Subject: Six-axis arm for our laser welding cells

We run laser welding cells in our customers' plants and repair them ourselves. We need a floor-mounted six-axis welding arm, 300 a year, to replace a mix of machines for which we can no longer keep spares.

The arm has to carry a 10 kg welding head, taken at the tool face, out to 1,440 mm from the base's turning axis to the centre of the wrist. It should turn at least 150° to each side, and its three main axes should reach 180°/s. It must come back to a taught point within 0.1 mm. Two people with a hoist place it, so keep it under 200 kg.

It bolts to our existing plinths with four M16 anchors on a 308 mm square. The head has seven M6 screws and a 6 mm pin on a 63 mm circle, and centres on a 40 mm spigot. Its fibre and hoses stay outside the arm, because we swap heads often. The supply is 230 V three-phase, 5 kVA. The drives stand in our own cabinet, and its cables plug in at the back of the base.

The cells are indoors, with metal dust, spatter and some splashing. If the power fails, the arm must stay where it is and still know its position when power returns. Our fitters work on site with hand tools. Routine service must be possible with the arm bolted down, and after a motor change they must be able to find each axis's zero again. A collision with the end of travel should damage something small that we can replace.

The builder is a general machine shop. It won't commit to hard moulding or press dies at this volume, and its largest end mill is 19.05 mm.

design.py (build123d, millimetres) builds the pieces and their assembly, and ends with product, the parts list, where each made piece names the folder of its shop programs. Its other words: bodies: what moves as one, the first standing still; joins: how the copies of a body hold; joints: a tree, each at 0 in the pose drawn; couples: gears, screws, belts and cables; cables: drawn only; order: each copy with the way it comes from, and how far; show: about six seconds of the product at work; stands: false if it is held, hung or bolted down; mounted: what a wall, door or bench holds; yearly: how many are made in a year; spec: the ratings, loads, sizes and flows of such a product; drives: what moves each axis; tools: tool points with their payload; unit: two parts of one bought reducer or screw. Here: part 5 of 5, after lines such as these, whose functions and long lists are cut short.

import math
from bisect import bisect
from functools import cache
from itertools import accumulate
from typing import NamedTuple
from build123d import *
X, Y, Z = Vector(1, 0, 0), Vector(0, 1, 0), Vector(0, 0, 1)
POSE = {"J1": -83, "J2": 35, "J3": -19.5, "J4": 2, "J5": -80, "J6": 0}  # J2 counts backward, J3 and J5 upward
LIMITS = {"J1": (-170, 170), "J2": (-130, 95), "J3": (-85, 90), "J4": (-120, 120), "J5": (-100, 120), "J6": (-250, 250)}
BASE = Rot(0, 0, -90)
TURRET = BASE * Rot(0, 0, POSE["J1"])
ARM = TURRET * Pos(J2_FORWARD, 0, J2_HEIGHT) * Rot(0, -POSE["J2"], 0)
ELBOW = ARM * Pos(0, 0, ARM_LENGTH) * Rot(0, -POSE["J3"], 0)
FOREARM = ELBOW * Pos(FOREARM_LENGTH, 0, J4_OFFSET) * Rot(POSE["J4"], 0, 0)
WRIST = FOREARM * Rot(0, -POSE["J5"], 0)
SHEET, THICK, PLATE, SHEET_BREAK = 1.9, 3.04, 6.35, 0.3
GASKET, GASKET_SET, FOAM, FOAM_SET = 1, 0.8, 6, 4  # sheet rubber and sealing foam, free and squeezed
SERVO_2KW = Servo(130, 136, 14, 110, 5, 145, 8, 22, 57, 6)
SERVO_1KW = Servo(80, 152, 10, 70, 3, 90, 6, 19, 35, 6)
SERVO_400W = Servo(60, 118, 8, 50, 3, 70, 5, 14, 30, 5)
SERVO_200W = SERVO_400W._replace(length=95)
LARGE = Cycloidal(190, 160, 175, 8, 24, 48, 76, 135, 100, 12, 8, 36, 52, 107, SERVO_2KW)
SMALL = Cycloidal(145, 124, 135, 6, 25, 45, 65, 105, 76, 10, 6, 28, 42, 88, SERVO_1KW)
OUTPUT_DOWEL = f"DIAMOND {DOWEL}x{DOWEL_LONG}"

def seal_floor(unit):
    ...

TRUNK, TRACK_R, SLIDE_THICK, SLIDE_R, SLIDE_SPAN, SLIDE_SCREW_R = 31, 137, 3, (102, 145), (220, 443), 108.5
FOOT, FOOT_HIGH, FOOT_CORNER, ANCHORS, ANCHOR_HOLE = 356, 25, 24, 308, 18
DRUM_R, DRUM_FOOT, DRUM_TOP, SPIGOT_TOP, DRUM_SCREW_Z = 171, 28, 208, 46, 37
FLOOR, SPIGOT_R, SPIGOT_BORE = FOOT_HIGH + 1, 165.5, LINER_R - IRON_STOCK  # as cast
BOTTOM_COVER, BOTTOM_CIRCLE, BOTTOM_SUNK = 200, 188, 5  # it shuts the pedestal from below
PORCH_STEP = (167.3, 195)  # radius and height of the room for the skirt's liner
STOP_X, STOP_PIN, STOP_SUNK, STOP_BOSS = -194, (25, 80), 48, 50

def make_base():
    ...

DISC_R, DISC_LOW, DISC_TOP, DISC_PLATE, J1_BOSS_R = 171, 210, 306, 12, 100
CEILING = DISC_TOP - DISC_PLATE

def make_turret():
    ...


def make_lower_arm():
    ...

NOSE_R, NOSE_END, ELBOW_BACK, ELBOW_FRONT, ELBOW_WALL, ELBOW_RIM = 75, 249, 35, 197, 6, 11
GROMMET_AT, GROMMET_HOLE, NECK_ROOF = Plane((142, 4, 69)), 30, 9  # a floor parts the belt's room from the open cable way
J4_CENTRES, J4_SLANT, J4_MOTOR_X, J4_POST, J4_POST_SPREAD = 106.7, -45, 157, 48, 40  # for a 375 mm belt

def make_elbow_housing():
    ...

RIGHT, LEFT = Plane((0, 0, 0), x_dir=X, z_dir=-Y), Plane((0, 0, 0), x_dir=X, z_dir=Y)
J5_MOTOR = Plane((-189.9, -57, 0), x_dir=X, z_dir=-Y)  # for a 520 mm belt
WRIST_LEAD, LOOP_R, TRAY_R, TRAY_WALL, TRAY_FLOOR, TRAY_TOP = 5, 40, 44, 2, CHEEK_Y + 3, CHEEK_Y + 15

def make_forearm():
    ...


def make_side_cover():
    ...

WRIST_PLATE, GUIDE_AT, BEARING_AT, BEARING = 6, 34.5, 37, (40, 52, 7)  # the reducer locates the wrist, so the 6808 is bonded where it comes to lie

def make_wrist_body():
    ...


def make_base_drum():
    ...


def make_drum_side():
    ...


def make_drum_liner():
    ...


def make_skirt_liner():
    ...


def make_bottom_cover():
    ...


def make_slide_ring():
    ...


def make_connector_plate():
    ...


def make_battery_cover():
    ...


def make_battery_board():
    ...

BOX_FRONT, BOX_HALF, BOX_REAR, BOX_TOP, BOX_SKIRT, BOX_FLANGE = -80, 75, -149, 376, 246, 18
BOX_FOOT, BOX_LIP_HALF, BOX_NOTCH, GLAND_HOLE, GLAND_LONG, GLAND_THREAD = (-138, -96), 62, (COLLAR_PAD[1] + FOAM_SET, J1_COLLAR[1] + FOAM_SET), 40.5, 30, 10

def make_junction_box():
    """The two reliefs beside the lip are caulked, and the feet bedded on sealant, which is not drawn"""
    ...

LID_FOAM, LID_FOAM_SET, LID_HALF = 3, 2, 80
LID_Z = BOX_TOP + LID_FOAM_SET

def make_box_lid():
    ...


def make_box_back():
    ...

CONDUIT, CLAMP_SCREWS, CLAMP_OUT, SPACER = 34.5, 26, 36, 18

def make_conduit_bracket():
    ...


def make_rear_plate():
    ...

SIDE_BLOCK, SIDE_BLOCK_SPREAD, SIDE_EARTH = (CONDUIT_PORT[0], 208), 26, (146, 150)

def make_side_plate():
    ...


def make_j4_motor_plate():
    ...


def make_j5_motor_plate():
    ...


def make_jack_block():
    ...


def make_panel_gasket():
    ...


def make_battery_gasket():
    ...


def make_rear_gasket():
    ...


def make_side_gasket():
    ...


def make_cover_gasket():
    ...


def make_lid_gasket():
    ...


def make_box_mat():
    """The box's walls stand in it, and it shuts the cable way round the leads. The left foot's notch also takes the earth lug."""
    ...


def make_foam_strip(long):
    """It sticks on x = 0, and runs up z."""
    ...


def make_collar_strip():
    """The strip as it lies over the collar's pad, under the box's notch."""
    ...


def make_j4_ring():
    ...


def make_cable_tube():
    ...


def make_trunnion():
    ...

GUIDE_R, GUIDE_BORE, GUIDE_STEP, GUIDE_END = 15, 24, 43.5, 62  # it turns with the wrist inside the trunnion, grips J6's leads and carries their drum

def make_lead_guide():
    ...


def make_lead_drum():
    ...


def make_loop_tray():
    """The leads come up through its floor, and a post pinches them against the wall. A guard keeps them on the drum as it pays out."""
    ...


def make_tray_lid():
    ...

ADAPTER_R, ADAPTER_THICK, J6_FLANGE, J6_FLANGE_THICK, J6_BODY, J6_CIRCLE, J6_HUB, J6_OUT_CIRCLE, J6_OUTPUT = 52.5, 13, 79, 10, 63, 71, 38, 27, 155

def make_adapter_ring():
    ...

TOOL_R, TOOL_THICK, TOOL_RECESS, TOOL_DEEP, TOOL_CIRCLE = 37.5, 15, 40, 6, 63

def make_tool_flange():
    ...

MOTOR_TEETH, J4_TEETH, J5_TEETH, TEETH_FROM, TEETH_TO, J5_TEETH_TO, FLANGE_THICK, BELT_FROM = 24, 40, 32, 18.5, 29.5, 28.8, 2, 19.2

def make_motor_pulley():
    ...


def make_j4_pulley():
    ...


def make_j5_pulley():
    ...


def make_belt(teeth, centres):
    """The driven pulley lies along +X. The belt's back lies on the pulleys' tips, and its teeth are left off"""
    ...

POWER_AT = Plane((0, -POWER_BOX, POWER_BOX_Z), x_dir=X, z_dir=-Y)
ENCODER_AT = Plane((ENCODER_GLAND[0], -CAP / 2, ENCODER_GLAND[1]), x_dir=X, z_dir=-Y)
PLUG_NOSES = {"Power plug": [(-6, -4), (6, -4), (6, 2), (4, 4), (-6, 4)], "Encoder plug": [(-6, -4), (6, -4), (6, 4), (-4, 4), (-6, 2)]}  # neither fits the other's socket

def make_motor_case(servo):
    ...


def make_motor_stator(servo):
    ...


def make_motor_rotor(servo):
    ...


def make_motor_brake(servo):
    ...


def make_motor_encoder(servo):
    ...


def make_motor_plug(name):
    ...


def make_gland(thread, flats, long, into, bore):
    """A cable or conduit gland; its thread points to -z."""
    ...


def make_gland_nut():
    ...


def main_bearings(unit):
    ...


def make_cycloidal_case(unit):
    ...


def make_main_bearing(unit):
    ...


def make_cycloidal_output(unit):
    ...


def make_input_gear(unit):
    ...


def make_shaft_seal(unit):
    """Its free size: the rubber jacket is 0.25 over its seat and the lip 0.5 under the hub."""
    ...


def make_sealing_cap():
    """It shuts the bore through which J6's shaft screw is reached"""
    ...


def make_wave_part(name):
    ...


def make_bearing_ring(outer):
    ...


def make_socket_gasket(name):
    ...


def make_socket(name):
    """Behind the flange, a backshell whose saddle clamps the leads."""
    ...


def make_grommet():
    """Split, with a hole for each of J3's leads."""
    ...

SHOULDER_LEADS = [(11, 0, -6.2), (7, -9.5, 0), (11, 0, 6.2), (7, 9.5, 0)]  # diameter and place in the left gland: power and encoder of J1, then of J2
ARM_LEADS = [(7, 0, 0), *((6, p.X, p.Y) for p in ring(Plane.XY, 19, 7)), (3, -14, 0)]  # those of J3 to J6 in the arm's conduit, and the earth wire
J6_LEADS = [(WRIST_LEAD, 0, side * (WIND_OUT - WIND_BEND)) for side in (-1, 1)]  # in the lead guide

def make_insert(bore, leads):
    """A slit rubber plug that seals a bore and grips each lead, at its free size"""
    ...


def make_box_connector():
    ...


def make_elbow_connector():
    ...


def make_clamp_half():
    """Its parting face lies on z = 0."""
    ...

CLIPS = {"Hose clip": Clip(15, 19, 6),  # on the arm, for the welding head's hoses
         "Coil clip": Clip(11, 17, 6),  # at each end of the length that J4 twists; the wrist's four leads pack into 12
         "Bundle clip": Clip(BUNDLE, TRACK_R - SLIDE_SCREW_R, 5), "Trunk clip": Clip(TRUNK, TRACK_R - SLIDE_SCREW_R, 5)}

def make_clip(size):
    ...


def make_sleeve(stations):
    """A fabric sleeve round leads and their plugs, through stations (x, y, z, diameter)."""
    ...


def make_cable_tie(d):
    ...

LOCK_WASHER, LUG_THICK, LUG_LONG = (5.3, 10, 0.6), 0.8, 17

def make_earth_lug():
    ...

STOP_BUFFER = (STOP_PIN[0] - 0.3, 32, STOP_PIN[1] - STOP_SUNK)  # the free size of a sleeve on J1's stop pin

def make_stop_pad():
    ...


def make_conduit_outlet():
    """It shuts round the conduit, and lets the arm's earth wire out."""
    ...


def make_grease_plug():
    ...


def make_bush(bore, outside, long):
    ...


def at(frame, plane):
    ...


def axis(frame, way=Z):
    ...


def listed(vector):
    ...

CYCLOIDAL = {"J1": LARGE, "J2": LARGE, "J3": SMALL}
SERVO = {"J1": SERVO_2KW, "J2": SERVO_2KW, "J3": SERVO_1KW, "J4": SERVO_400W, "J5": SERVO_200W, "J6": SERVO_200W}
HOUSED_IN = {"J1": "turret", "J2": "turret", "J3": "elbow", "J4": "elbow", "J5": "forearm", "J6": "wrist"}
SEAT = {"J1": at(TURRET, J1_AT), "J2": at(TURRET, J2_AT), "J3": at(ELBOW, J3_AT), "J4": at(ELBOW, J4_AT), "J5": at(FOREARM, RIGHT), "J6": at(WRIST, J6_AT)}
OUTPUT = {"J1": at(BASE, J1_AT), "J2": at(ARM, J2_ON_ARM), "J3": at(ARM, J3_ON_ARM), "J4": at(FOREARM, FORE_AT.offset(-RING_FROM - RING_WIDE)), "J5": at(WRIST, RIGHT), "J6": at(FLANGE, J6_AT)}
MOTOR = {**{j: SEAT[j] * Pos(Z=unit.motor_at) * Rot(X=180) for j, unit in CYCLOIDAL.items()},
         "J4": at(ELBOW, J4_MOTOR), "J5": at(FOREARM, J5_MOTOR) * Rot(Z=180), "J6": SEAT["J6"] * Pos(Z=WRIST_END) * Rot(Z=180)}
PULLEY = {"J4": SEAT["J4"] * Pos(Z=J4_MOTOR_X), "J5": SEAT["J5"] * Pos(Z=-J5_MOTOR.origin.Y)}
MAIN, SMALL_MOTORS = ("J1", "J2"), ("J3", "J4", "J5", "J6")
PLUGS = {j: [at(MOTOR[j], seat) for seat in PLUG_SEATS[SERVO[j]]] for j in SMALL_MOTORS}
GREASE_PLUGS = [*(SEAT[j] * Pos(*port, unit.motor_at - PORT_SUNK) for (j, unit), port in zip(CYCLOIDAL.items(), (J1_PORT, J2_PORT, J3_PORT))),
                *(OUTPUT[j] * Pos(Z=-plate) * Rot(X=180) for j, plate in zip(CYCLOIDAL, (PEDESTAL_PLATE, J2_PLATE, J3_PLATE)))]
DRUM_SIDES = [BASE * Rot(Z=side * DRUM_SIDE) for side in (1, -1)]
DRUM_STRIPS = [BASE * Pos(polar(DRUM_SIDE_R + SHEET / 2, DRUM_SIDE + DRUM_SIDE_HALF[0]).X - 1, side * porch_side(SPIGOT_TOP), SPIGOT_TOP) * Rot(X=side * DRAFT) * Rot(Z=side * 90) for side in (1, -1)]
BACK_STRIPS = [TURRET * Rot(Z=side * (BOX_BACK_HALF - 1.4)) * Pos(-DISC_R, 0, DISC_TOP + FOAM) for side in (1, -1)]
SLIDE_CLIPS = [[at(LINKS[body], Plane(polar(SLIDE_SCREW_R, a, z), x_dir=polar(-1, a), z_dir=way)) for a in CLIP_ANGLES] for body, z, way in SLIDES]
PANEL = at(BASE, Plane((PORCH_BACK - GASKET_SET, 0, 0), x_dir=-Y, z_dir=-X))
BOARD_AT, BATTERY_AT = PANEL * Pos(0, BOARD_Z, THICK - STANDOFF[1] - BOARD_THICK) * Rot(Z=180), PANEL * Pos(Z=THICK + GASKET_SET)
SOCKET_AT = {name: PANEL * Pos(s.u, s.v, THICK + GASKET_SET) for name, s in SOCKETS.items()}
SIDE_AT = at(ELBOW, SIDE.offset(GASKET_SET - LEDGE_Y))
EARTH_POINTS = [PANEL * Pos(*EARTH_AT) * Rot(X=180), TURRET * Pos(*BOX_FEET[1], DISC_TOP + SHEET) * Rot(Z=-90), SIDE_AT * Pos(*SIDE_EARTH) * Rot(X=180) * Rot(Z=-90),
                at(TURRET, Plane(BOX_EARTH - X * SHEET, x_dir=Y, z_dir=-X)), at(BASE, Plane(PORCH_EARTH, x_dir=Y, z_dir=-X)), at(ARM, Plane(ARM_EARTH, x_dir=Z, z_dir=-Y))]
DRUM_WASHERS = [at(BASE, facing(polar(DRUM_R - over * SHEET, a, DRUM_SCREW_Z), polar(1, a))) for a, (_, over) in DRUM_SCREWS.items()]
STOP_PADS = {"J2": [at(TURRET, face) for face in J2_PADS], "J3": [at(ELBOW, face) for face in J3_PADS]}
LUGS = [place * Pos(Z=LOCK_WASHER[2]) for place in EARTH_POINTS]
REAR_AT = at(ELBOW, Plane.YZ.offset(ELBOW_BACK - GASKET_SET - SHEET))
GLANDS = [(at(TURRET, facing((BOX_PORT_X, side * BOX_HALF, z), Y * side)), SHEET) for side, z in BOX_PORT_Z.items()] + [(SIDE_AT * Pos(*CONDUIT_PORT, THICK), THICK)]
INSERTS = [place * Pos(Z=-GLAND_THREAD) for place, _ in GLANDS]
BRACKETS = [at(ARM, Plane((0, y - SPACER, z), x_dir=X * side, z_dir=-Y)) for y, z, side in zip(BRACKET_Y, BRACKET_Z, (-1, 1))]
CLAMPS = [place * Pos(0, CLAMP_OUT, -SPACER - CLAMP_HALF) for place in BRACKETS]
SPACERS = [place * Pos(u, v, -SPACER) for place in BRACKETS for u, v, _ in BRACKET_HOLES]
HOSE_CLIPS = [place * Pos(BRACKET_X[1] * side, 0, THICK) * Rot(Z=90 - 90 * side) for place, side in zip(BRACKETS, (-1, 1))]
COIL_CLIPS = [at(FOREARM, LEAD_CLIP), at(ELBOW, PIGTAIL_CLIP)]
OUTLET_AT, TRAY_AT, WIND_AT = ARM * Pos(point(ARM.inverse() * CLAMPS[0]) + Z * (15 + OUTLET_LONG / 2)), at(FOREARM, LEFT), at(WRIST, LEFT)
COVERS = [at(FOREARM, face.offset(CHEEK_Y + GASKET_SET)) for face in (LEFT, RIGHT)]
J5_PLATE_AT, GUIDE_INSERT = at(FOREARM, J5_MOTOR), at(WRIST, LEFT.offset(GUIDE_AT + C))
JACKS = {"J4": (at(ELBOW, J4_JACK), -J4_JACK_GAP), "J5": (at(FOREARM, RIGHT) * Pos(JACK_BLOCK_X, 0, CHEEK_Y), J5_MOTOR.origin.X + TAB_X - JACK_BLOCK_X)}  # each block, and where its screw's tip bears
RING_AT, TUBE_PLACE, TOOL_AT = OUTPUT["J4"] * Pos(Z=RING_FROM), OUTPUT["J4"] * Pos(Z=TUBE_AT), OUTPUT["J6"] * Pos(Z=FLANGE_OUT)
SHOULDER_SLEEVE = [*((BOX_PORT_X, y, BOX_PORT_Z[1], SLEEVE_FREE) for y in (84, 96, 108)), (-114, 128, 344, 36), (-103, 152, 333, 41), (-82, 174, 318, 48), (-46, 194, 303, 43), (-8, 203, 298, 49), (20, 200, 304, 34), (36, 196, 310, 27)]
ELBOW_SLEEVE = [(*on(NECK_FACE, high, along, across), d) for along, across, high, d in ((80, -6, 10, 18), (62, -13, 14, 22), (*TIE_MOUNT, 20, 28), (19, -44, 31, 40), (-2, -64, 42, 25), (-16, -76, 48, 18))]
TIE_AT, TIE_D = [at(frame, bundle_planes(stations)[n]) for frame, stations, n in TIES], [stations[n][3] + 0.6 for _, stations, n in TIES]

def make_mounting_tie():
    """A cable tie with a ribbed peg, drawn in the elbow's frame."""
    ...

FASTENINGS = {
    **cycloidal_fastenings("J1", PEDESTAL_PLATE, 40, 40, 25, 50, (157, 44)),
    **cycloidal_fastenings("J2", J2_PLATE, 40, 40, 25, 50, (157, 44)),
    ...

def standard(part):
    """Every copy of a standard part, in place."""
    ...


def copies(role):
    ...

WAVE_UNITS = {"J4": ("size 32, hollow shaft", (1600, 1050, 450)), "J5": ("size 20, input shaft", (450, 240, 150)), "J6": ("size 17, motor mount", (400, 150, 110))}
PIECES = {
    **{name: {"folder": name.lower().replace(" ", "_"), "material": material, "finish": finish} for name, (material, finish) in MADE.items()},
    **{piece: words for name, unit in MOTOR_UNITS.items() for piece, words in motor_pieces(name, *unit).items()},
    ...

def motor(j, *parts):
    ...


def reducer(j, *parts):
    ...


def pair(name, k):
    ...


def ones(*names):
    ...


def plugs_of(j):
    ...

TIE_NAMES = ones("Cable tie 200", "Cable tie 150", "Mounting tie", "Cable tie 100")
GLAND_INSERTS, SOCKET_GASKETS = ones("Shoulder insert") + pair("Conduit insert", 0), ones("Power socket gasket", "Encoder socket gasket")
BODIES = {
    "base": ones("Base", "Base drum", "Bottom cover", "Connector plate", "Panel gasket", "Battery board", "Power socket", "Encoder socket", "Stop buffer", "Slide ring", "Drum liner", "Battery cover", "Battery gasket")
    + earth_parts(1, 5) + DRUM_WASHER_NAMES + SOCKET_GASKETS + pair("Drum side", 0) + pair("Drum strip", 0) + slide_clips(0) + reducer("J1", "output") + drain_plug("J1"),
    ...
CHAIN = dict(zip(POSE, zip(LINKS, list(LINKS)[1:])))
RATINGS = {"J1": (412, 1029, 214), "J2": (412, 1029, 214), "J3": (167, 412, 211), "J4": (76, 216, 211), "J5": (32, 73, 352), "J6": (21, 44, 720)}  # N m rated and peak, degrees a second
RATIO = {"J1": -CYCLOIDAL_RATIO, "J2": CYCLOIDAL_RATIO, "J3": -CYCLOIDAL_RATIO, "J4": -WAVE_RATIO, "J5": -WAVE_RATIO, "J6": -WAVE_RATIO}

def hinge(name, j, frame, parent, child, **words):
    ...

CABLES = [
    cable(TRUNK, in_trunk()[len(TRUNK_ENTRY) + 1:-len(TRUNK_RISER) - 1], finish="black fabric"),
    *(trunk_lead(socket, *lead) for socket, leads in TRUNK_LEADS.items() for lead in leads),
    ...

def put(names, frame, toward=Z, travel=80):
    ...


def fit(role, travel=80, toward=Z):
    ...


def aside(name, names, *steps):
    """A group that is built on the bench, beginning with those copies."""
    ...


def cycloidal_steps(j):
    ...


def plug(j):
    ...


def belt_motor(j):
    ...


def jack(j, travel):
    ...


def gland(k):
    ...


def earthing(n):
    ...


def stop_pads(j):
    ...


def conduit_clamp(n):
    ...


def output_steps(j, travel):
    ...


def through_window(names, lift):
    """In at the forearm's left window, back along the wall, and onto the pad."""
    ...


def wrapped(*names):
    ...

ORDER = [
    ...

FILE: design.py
    aside("box cover", ones("Box back"), put(ones("Box lid"), TURRET), put(ones("Lid gasket"), TURRET, X, 120), put(pair("Back strip", 0), TURRET, X)), put(["@box cover"], TURRET, -X, 120), fit("lid screws"), *(fit(f"box back screw {k}") for k in (1, 2, 3, 4)),
    *wrapped("Shoulder sleeve-1", *TIE_NAMES[:2]),
    aside("lower arm", ones("Lower arm"), fit("J2 dowel"), fit("J3 dowel"), *earthing(6), fit("lower arm earth stud")), put(["@lower arm"], SEAT["J2"], -Z, 140), *output_steps("J2", 140),
    aside("elbow", ones("Elbow housing"), {"put": ones("Grommet"), "path": [listed(axis(ELBOW) * 30), listed(axis(ELBOW, -X) * 160)]}, *cycloidal_steps("J3"), *stop_pads("J3")),
    put(["@elbow"], SEAT["J3"], Z, 160), *output_steps("J3", 140),
    aside("forearm", ones("J4 circular spline", "J4 flexspline", "J4 wave generator"), put(ones("Cable tube"), SEAT["J4"], Z, 120), fit("tube screws"), put(ones("J4 ring"), SEAT["J4"]),
          aside("fork", ones("Forearm"), fit("J4 dowel")), put(["@fork"], SEAT["J4"]), fit("J4 output screws", 120)),
    put(["@forearm"], SEAT["J4"], Z, 120), fit("J4 case screws", 200), put(ones("J4 pulley"), SEAT["J4"], -Z, 200), fit("J4 pulley screws", 200), put(ones("J4 belt"), SEAT["J4"], -Z, 200),
    belt_motor("J4"), put(["@J4 motor"], SEAT["J4"], -Z, 200), fit("J4 plate washers", 160), *jack("J4", 160), fit("J4 plate screws", 160),
    put(["Coil clip-2"], COIL_CLIPS[1]), fit("pigtail clip screw"), through_window(ones("Coil clip"), 3), fit("lead clip screw"), through_window(copies("lead clip nut"), 14),
    put(ones("Wrist body"), WRIST, X, 160), put(reducer("J5"), SEAT["J5"]), fit("J5 case screws"), fit("J5 output screws", 160),
    aside("guide", ones("Lead guide"), put(ones("Guide insert"), GUIDE_INSERT, -Z, 20)), put(["@guide"], SEAT["J5"], -Z),
    aside("trunnion", ones("Trunnion"), put(ones("Wrist bearing inner ring", "Wrist bearing outer ring"), SEAT["J5"])), put(["@trunnion"], SEAT["J5"], -Z), fit("trunnion screws"),
    belt_motor("J5"), put(["@J5 motor"], SEAT["J5"], Z, 140), fit("J5 plate washers"), put(ones("J5 belt"), SEAT["J5"]), put(ones("J5 pulley"), SEAT["J5"]), fit("J5 pulley screws"),
    *jack("J5", 80), fit("J5 plate screws"),
    aside("hand", motor("J6"), put(ones("Adapter ring"), SEAT["J6"]), fit("J6 motor screws", 140), put(reducer("J6"), SEAT["J6"]), fit("J6 case screws"), fit("J6 shaft screw"), put(ones("Sealing cap"), SEAT["J6"]), *plug("J6")),
    put(["@hand"], SEAT["J6"], Z, 140), fit("adapter screws"), aside("flange", ones("Tool flange"), fit("J6 dowel")), put(["@flange"], SEAT["J6"]), fit("flange screws"),
    put(ones("Loop tray"), TRAY_AT), put(ones("Lead drum"), TRAY_AT), fit("lead drum screws"), put(ones("Tray lid"), TRAY_AT), fit("tray washers"), fit("tray screws"),
    aside("side plate", ones("Side plate"), *gland(2), put(ones("Elbow connector"), SIDE_AT, -Z), fit("elbow connector screws"), fit("elbow earth screw"), *earthing(3), fit("elbow earth nut")),
    put(ones("Side gasket"), SIDE_AT), put(["@side plate"], SIDE_AT), fit("side plate screws"),
    {"put": ones("Conduit outlet"), "path": [listed(axis(ARM, -Z) * 60), listed(axis(ARM, -Y) * 100)]}, *conduit_clamp(1), *conduit_clamp(2),
    *wrapped("Elbow sleeve-1", *TIE_NAMES[2:]),
    *({"put": [name], "path": [listed(axis(ELBOW, -X) * 12), listed(axis(ELBOW) * 220)]} for name in ones("Rear gasket", "Rear plate")), fit("rear plate screws"),
    *(step for k, name in enumerate(("left", "right")) for step in (put([f"Cover gasket-{k + 1}"], COVERS[k]), put([f"Side cover-{k + 1}"], COVERS[k]), fit(f"{name} cover screws"))),
]
WELD = [(45, -45, 10, 0, 15, 0, 1.4), (58, -62, 28, 30, 22, -40, 0.8), (83, -52, 14, 30, 26, -65, 1.1), (108, -62, 28, 30, 22, -90, 1.1), (115, -30, 30, -60, 50, 165, 0.9), (-60, -10, 10, 0, 10, 0, 1.2), (0, 0, 0, 0, 0, 0, 0.6)]  # J1 to J6, seconds

if __name__ == "__main__":
    motors = {servo: [make(servo) for make in (make_motor_case, make_motor_stator, make_motor_rotor, make_motor_brake, make_motor_encoder)] for servo in set(SERVO.values())}
    main_case, main_stator, main_rotor, main_brake, main_encoder = motors[SERVO_2KW]
    elbow_case, elbow_stator, elbow_rotor, elbow_brake, elbow_encoder = motors[SERVO_1KW]
    roll_case, roll_stator, roll_rotor, roll_brake, roll_encoder = motors[SERVO_400W]
    wrist_case, wrist_stator, wrist_rotor, wrist_brake, wrist_encoder = motors[SERVO_200W]
    large_case, large_output, large_gear, large_bearing, large_seal = (make(LARGE) for make in (make_cycloidal_case, make_cycloidal_output, make_input_gear, make_main_bearing, make_shaft_seal))
    side_cover, motor_pulley, small_bearing = make_side_cover(), make_motor_pulley(), make_main_bearing(SMALL)
    bracket, clamp_half, spacer, hose_clip = make_conduit_bracket(), make_clamp_half(), make_bush(6.4, 13, SPACER), make_clip(CLIPS["Hose clip"])
    drum_side, slide, bundle_clip, trunk_clip = make_drum_side(), make_slide_ring(), make_clip(CLIPS["Bundle clip"]), make_clip(CLIPS["Trunk clip"])
    drum_strip, back_strip = make_foam_strip(PORCH_STEP[1] + 2 - SPIGOT_TOP), make_foam_strip(LID_Z - LID_FOAM - DISC_TOP - FOAM)
    cover_gasket, conduit_insert, jack_block = make_cover_gasket(), make_insert(CONDUIT, ARM_LEADS), make_jack_block()
    conduit_gland, power_gland, encoder_gland = make_gland(40, 46, GLAND_LONG, GLAND_THREAD, CONDUIT), make_gland(16, 20, 24, 8, 11), make_gland(12, 15, 18, 6, 7)
    power_plug, encoder_plug = map(make_motor_plug, PLUG_NOSES)
    stop_pad, coil_clip = make_stop_pad(), make_clip(CLIPS["Coil clip"])
    gland_nut, grease_plug, earth_lug, lock_washer = make_gland_nut(), make_grease_plug(), make_earth_lug(), make_bush(*LOCK_WASHER)
    assembly = Compound(children=[
        BASE * make_base(),  # Base-1
        BASE * make_base_drum(),  # Base drum-1
        BASE * Pos(Z=BOTTOM_SUNK - SHEET) * make_bottom_cover(),  # Bottom cover-1
        *[place * drum_side for place in DRUM_SIDES],  # Drum side
        *[place * drum_strip for place in DRUM_STRIPS],  # Drum strip
        *[place * slide for place in (BASE * Pos(Z=FLOOR), TURRET * Pos(Z=CEILING - SLIDE_THICK))],  # Slide ring
        BASE * make_drum_liner(),  # Drum liner-1
        TURRET * make_skirt_liner(),  # Skirt liner-1
        *[places[0] * bundle_clip for places in SLIDE_CLIPS],  # Bundle clip
        *[place * trunk_clip for places in SLIDE_CLIPS for place in places[1:]],  # Trunk clip
        BASE * Pos(STOP_X, 0, DRUM_TOP) * make_bush(*STOP_BUFFER),  # Stop buffer-1
        PANEL * Pos(Z=-GASKET_SET) * make_panel_gasket(),  # Panel gasket-1
        PANEL * make_connector_plate(),  # Connector plate-1
        SOCKET_AT["power"] * make_socket("power"),  # Power socket-1
        SOCKET_AT["encoder"] * make_socket("encoder"),  # Encoder socket-1
        SOCKET_AT["power"] * Pos(Z=-GASKET_SET) * make_socket_gasket("power"),  # Power socket gasket-1
        SOCKET_AT["encoder"] * Pos(Z=-GASKET_SET) * make_socket_gasket("encoder"),  # Encoder socket gasket-1
        BOARD_AT * make_battery_board(),  # Battery board-1
        BATTERY_AT * Pos(Z=-GASKET_SET) * make_battery_gasket(),  # Battery gasket-1
        BATTERY_AT * make_battery_cover(),  # Battery cover-1
        *[place * lock_washer for place in EARTH_POINTS + DRUM_WASHERS],  # Lock washer
        *[place * earth_lug for place in LUGS],  # Earth lug
        TURRET * make_turret(),  # Turret-1
        TURRET * make_junction_box(),  # Junction box-1
        TURRET * Pos(Z=LID_Z) * make_box_lid(),  # Box lid-1
        TURRET * Pos(Z=LID_Z - LID_FOAM) * make_lid_gasket(),  # Lid gasket-1
        TURRET * Pos(Z=DISC_TOP) * make_box_mat(),  # Box mat-1
        TURRET * Pos(BOX_FRONT - SHEET / 2) * make_collar_strip(),  # Collar strip-1
        *[place * back_strip for place in BACK_STRIPS],  # Back strip
        TURRET * make_box_back(),  # Box back-1
        TURRET * make_box_connector(),  # Box connector-1
        ARM * make_lower_arm(),  # Lower arm-1
        *[place * stop_pad for places in STOP_PADS.values() for place in places],  # Stop pad
        OUTLET_AT * make_conduit_outlet(),  # Conduit outlet-1
        *[place * bracket for place in BRACKETS],  # Conduit bracket
        *[place * Rot(Y=turn) * clamp_half for place in CLAMPS for turn in (0, 180)],  # Clamp half
        *[place * spacer for place in SPACERS],  # Spacer
        *[place * hose_clip for place in HOSE_CLIPS],  # Hose clip
        ELBOW * make_elbow_housing(),  # Elbow housing-1
        REAR_AT * make_rear_plate(),  # Rear plate-1
        at(ELBOW, Plane.YZ.offset(ELBOW_BACK - GASKET)) * make_rear_gasket(),  # Rear gasket-1
        SIDE_AT * make_side_plate(),  # Side plate-1
        SIDE_AT * Pos(Z=-GASKET_SET) * make_side_gasket(),  # Side gasket-1
        SIDE_AT * Pos(*SIDE_BLOCK) * make_elbow_connector(),  # Elbow connector-1
        at(ELBOW, GROMMET_AT) * make_grommet(),  # Grommet-1
        MOTOR["J4"] * make_j4_motor_plate(),  # J4 motor plate-1
        PULLEY["J4"] * make_j4_pulley(),  # J4 pulley-1
        MOTOR["J4"] * Rot(Z=J4_SLANT + 180) * make_belt(J4_TEETH, J4_CENTRES),  # J4 belt-1
        RING_AT * make_j4_ring(),  # J4 ring-1
        TUBE_PLACE * make_cable_tube(),  # Cable tube-1
        FOREARM * make_forearm(),  # Forearm-1
        *[place * side_cover for place in COVERS],  # Side cover
        *[place * Pos(Z=-GASKET_SET) * cover_gasket for place in COVERS],  # Cover gasket
        *[place * coil_clip for place in COIL_CLIPS],  # Coil clip
        TRAY_AT * make_loop_tray(),  # Loop tray-1
        TRAY_AT * Pos(Z=TRAY_TOP) * make_tray_lid(),  # Tray lid-1
        J5_PLATE_AT * make_j5_motor_plate(),  # J5 motor plate-1
        *[place * jack_block for place, _ in JACKS.values()],  # Jack block
        PULLEY["J5"] * make_j5_pulley(),  # J5 pulley-1
        J5_PLATE_AT * make_belt(J5_TEETH, -J5_MOTOR.origin.X),  # J5 belt-1
        *[MOTOR[j] * motor_pulley for j in PULLEY],  # Motor pulley
        at(FOREARM, LEFT) * make_trunnion(),  # Trunnion-1
        at(FOREARM, LEFT.offset(BEARING_AT)) * make_bearing_ring(False),  # Wrist bearing inner ring-1
        at(WRIST, LEFT.offset(BEARING_AT)) * make_bearing_ring(True),  # Wrist bearing outer ring-1
        WRIST * make_wrist_body(),  # Wrist body-1
        WIND_AT * make_lead_guide(),  # Lead guide-1
        WIND_AT * make_lead_drum(),  # Lead drum-1
        GUIDE_INSERT * make_insert(GUIDE_BORE, J6_LEADS),  # Guide insert-1
        MOTOR["J6"] * make_adapter_ring(),  # Adapter ring-1
        TOOL_AT * make_tool_flange(),  # Tool flange-1
        OUTPUT["J6"] * Pos(Z=J6_OUTPUT) * make_sealing_cap(),  # Sealing cap-1
        *[MOTOR[j] * main_case for j in MAIN],  # Main motor case
        *[MOTOR[j] * main_stator for j in MAIN],  # Main motor stator
        *[MOTOR[j] * main_rotor for j in MAIN],  # Main motor rotor
        *[MOTOR[j] * main_brake for j in MAIN],  # Main motor brake
        *[MOTOR[j] * main_encoder for j in MAIN],  # Main motor encoder
        MOTOR["J3"] * elbow_case,  # Elbow motor case-1
        MOTOR["J3"] * elbow_stator,  # Elbow motor stator-1
        MOTOR["J3"] * elbow_rotor,  # Elbow motor rotor-1
        MOTOR["J3"] * elbow_brake,  # Elbow motor brake-1
        MOTOR["J3"] * elbow_encoder,  # Elbow motor encoder-1
        MOTOR["J4"] * roll_case,  # Roll motor case-1
        MOTOR["J4"] * roll_stator,  # Roll motor stator-1
        MOTOR["J4"] * roll_rotor,  # Roll motor rotor-1
        MOTOR["J4"] * roll_brake,  # Roll motor brake-1
        MOTOR["J4"] * roll_encoder,  # Roll motor encoder-1
        *[MOTOR[j] * wrist_case for j in ("J5", "J6")],  # Wrist motor case
        *[MOTOR[j] * wrist_stator for j in ("J5", "J6")],  # Wrist motor stator
        *[MOTOR[j] * wrist_rotor for j in ("J5", "J6")],  # Wrist motor rotor
        *[MOTOR[j] * wrist_brake for j in ("J5", "J6")],  # Wrist motor brake
        *[MOTOR[j] * wrist_encoder for j in ("J5", "J6")],  # Wrist motor encoder
        *[SEAT[j] * large_case for j in MAIN],  # Main reducer case
        *[OUTPUT[j] * large_output for j in MAIN],  # Main reducer output
        *[SEAT[j] * large_gear for j in MAIN],  # Main reducer input gear
        *[SEAT[j] * Pos(Z=z) * large_bearing for j in MAIN for z in main_bearings(LARGE)],  # Main reducer bearing
        *[SEAT[j] * Pos(Z=seal_floor(LARGE)) * large_seal for j in MAIN],  # Main reducer seal
        SEAT["J3"] * make_cycloidal_case(SMALL),  # Elbow reducer case-1
        OUTPUT["J3"] * make_cycloidal_output(SMALL),  # Elbow reducer output-1
        SEAT["J3"] * make_input_gear(SMALL),  # Elbow reducer input gear-1
        *[SEAT["J3"] * Pos(Z=z) * small_bearing for z in main_bearings(SMALL)],  # Elbow reducer bearing
        SEAT["J3"] * Pos(Z=seal_floor(SMALL)) * make_shaft_seal(SMALL),  # Elbow reducer seal-1
        SEAT["J4"] * make_wave_part("J4 circular spline"),  # J4 circular spline-1
        OUTPUT["J4"] * make_wave_part("J4 flexspline"),  # J4 flexspline-1
        SEAT["J4"] * make_wave_part("J4 wave generator"),  # J4 wave generator-1
        SEAT["J5"] * make_wave_part("J5 circular spline"),  # J5 circular spline-1
        OUTPUT["J5"] * make_wave_part("J5 flexspline"),  # J5 flexspline-1
        SEAT["J5"] * make_wave_part("J5 wave generator"),  # J5 wave generator-1
        SEAT["J6"] * make_wave_part("J6 circular spline"),  # J6 circular spline-1
        OUTPUT["J6"] * make_wave_part("J6 flexspline"),  # J6 flexspline-1
        SEAT["J6"] * Rot(Z=180) * make_wave_part("J6 wave generator"),  # J6 wave generator-1
        *[place * grease_plug for place in GREASE_PLUGS],  # Grease plug
        *[PLUGS[j][0] * power_plug for j in SMALL_MOTORS],  # Power plug
        *[PLUGS[j][1] * encoder_plug for j in SMALL_MOTORS],  # Encoder plug
        *[at(MOTOR[j], POWER_AT) * power_gland for j in MAIN],  # Power gland
        *[at(MOTOR[j], ENCODER_AT) * encoder_gland for j in MAIN],  # Encoder gland
        *[place * conduit_gland for place, _ in GLANDS],  # Conduit gland
        *[place * Pos(Z=-wall) * Rot(X=180) * gland_nut for place, wall in GLANDS],  # Gland nut
        INSERTS[0] * make_insert(CONDUIT, SHOULDER_LEADS),  # Shoulder insert-1
        *[place * conduit_insert for place in INSERTS[1:]],  # Conduit insert
        TURRET * make_sleeve(SHOULDER_SLEEVE),  # Shoulder sleeve-1
        ELBOW * make_sleeve(ELBOW_SLEEVE),  # Elbow sleeve-1
        TIE_AT[0] * make_cable_tie(TIE_D[0]),  # Cable tie 200-1
        TIE_AT[1] * make_cable_tie(TIE_D[1]),  # Cable tie 150-1
        ELBOW * make_mounting_tie(),  # Mounting tie-1
        TIE_AT[3] * make_cable_tie(TIE_D[3]),  # Cable tie 100-1
        *standard("ISO4762 M3x6"),  # Cap screw M3x6
        *standard("ISO4762 M3x10"),  # Cap screw M3x10
        *standard("ISO4762 M3x12"),  # Cap screw M3x12
        *standard("ISO4762 M3x16"),  # Cap screw M3x16
        *standard("ISO4762 M4x8"),  # Cap screw M4x8
        *standard("ISO4762 M4x12"),  # Cap screw M4x12
        *standard("ISO4762 M4x16"),  # Cap screw M4x16
        *standard("ISO4762 M4x20"),  # Cap screw M4x20
        *standard("ISO4762 M5x8"),  # Cap screw M5x8
        *standard("ISO4762 M5x10"),  # Cap screw M5x10
        *standard("ISO4762 M5x12"),  # Cap screw M5x12
        *standard("ISO4762 M5x16"),  # Cap screw M5x16
        *standard("ISO4762 M5x20"),  # Cap screw M5x20
        *standard("ISO4762 M5x25"),  # Cap screw M5x25
        *standard("ISO4762 M6x12"),  # Cap screw M6x12
        *standard("ISO4762 M6x16"),  # Cap screw M6x16
        *standard("ISO4762 M6x20"),  # Cap screw M6x20
        *standard("ISO4762 M6x25"),  # Cap screw M6x25
        *standard("ISO4762 M6x35"),  # Cap screw M6x35
        *standard("ISO4762 M6x50"),  # Cap screw M6x50
        *standard("ISO4762 M6x55"),  # Cap screw M6x55
        *standard("ISO4762 M6x80"),  # Cap screw M6x80
        *standard("ISO4762 M8x25"),  # Cap screw M8x25
        *standard("ISO4762 M8x40"),  # Cap screw M8x40
        *standard("ISO4762 M10x35"),  # Cap screw M10x35
        *standard("ISO4762 M12x40"),  # Cap screw M12x40
        *standard("ISO7380 M4x8"),  # Button screw M4x8
        *standard("ISO7380 M4x10"),  # Button screw M4x10
        *standard("ISO7380 M4x12"),  # Button screw M4x12
        *standard("ISO7380 M4x16"),  # Button screw M4x16
        *standard("ISO7380 M4x25"),  # Button screw M4x25
        *standard("ISO7380 M5x12"),  # Button screw M5x12
        *standard("ISO4017 M4x30"),  # Hexagon bolt M4x30
        *standard("ISO4026 M4x5"),  # Set screw M4x5
        *standard("ISO4026 M12x10"),  # Set screw M12x10
        *standard("ISO4032 M4"),  # Nut M4
        *standard("ISO4032 M5"),  # Nut M5
        *standard("ISO10511 M4"),  # Lock nut M4
        *standard("ISO10511 M5"),  # Lock nut M5
        *standard("ISO10511 M6"),  # Lock nut M6
        *standard("CLINCH M4"),  # Clinch nut M4
        *standard("ISO7089 M4"),  # Washer M4
        *standard("ISO7089 M5"),  # Washer M5
        *standard("ISO7089 M6"),  # Washer M6
        *standard("ISO2338 3x10"),  # Dowel 3x10
        *standard("ISO2338 4x16"),  # Dowel 4x16
        *standard(OUTPUT_DOWEL),  # Dowel 8x18
        *standard("ISO2338 25x80"),  # Dowel 25x80
        *standard("ORING 36x2"),  # O-ring 36x2
        *standard("ORING 44x2"),  # O-ring 44x2
        *standard("ORING 121x2"),  # O-ring 121x2
        *standard("ORING 157x2"),  # O-ring 157x2
        *standard("STANDOFF M3x20"),  # Standoff M3x20
    ])

product = {
    "name": "Six-axis laser welding arm, 10 kg, 1440 mm",
    "yearly": 300,
    "pieces": PIECES,
    "bodies": {body: names + [name for role, f in FASTENINGS.items() if f.body == body for name in copies(role)] for body, names in BODIES.items()},
    "joins": [["Box lid-1", "Box back-1", "weld"],  # a TIG corner seam
              ["Conduit gland-1", "Shoulder sleeve-1", "clamp"],
              ["Mounting tie-1", "Elbow housing-1", "press"],  # the peg holds by fir-tree ribs, which are not drawn
              *([name, "Shoulder sleeve-1" if k < 2 else "Elbow sleeve-1", "tie"] for k, name in enumerate(TIE_NAMES)),
              *([name, "Connector plate-1", "press"] for name in copies("standoffs")),
              *([name, "Junction box-1", "press"] for name in copies("lid nuts")),
              *([*copies(f"{j} dowel"), "Base-1" if j == "J1" else "Lower arm-1", "press"] for j in CYCLOIDAL),  # p6 in H7, and trapped between two blind holes
              *([*copies(role), name, "press"] for role, name in (("J4 dowel", "Forearm-1"), ("J6 dowel", "Tool flange-1"), ("stop pin", "Base-1"), ("stop pin", "Stop buffer-1"))),
              *([name, f"Conduit gland-{k + 1}", "press"] for k, name in enumerate(GLAND_INSERTS)), ["Guide insert-1", "Lead guide-1", "press"], ["Lead guide-1", "Wrist body-1", "glue"],
              ["Drum liner-1", "Base-1", "glue"], ["Skirt liner-1", "Turret-1", "glue"],
              *([name, host, "glue"] for names, host in ((pair("Drum strip", 0), "Base-1"), (pair("Back strip", 0), "Box back-1"), (ones("Collar strip"), "Turret-1"), (ones("Lid gasket"), "Box lid-1")) for name in names),
              *([*reducer(j, "seal"), "Elbow housing-1" if j == "J3" else "Turret-1", "press"] for j in CYCLOIDAL),
              ["Wrist bearing inner ring-1", "Trunnion-1", "press"], ["Wrist bearing outer ring-1", "Wrist body-1", "glue"],  # a retaining compound of medium strength, so that it can be drawn
              ["Sealing cap-1", "J6 flexspline-1", "press"], ["Grommet-1", "Elbow housing-1", "press"],
              *([name, *motor(j, "case"), "snap"] for j in SMALL_MOTORS for name in plugs_of(j))],  # the plugs' own latches are not drawn
    "joints": [*(hinge(j, j, SEAT[j], *CHAIN[j], range=[limit - POSE[j] for limit in LIMITS[j]]) for j in POSE),
               *(hinge(f"{j} rotor", j, MOTOR[j], HOUSED_IN[j], f"{j} rotor") for j in POSE),
               *(hinge(f"{j} input", j, SEAT[j], HOUSED_IN[j], f"{j} input") for j in PULLEY)],

    "couples": [*({"follows": f"{j} rotor", "drive": j, "ratio": RATIO[j], "between": reducer(j, "input gear", "output"), "unit": True} for j in CYCLOIDAL),
                *({"follows": f"{j} input" if j in PULLEY else f"{j} rotor", "drive": j, "ratio": RATIO[j], "between": reducer(j, "wave generator", "flexspline"), "unit": True} for j in WAVE_UNITS),
                *({"follows": f"{j} rotor", "drive": f"{j} input", "between": [f"Motor pulley-{k + 1}", f"{j} pulley-1"], "belt": f"{j} belt-1"} for k, j in enumerate(PULLEY))],
    "drives": [{"joint": j, "by": motor(j, "stator", "rotor"), "rated": rated, "peak": peak, "speed": speed, "brake": True} for j, (rated, peak, speed) in RATINGS.items()],
    "tools": [{"on": "Tool flange-1", "at": listed(TOOL_AT.position), "payload_kg": 10}],
    "cables": CABLES,
    "order": ORDER,
    "show": [{"move": dict(zip(POSE, angles)), "seconds": seconds} for *angles, seconds in WELD],
    "stands": False,
    "mounted": ["Base-1"],
    "spec": {"grams": 177000, "volts": 230, "watts": 5000, "mates": [["Tool flange-1", f"PCD {TOOL_CIRCLE}"], ["Base-1", f"holes {ANCHORS}"]]},  # the supply is 5 kVA, three-phase
}
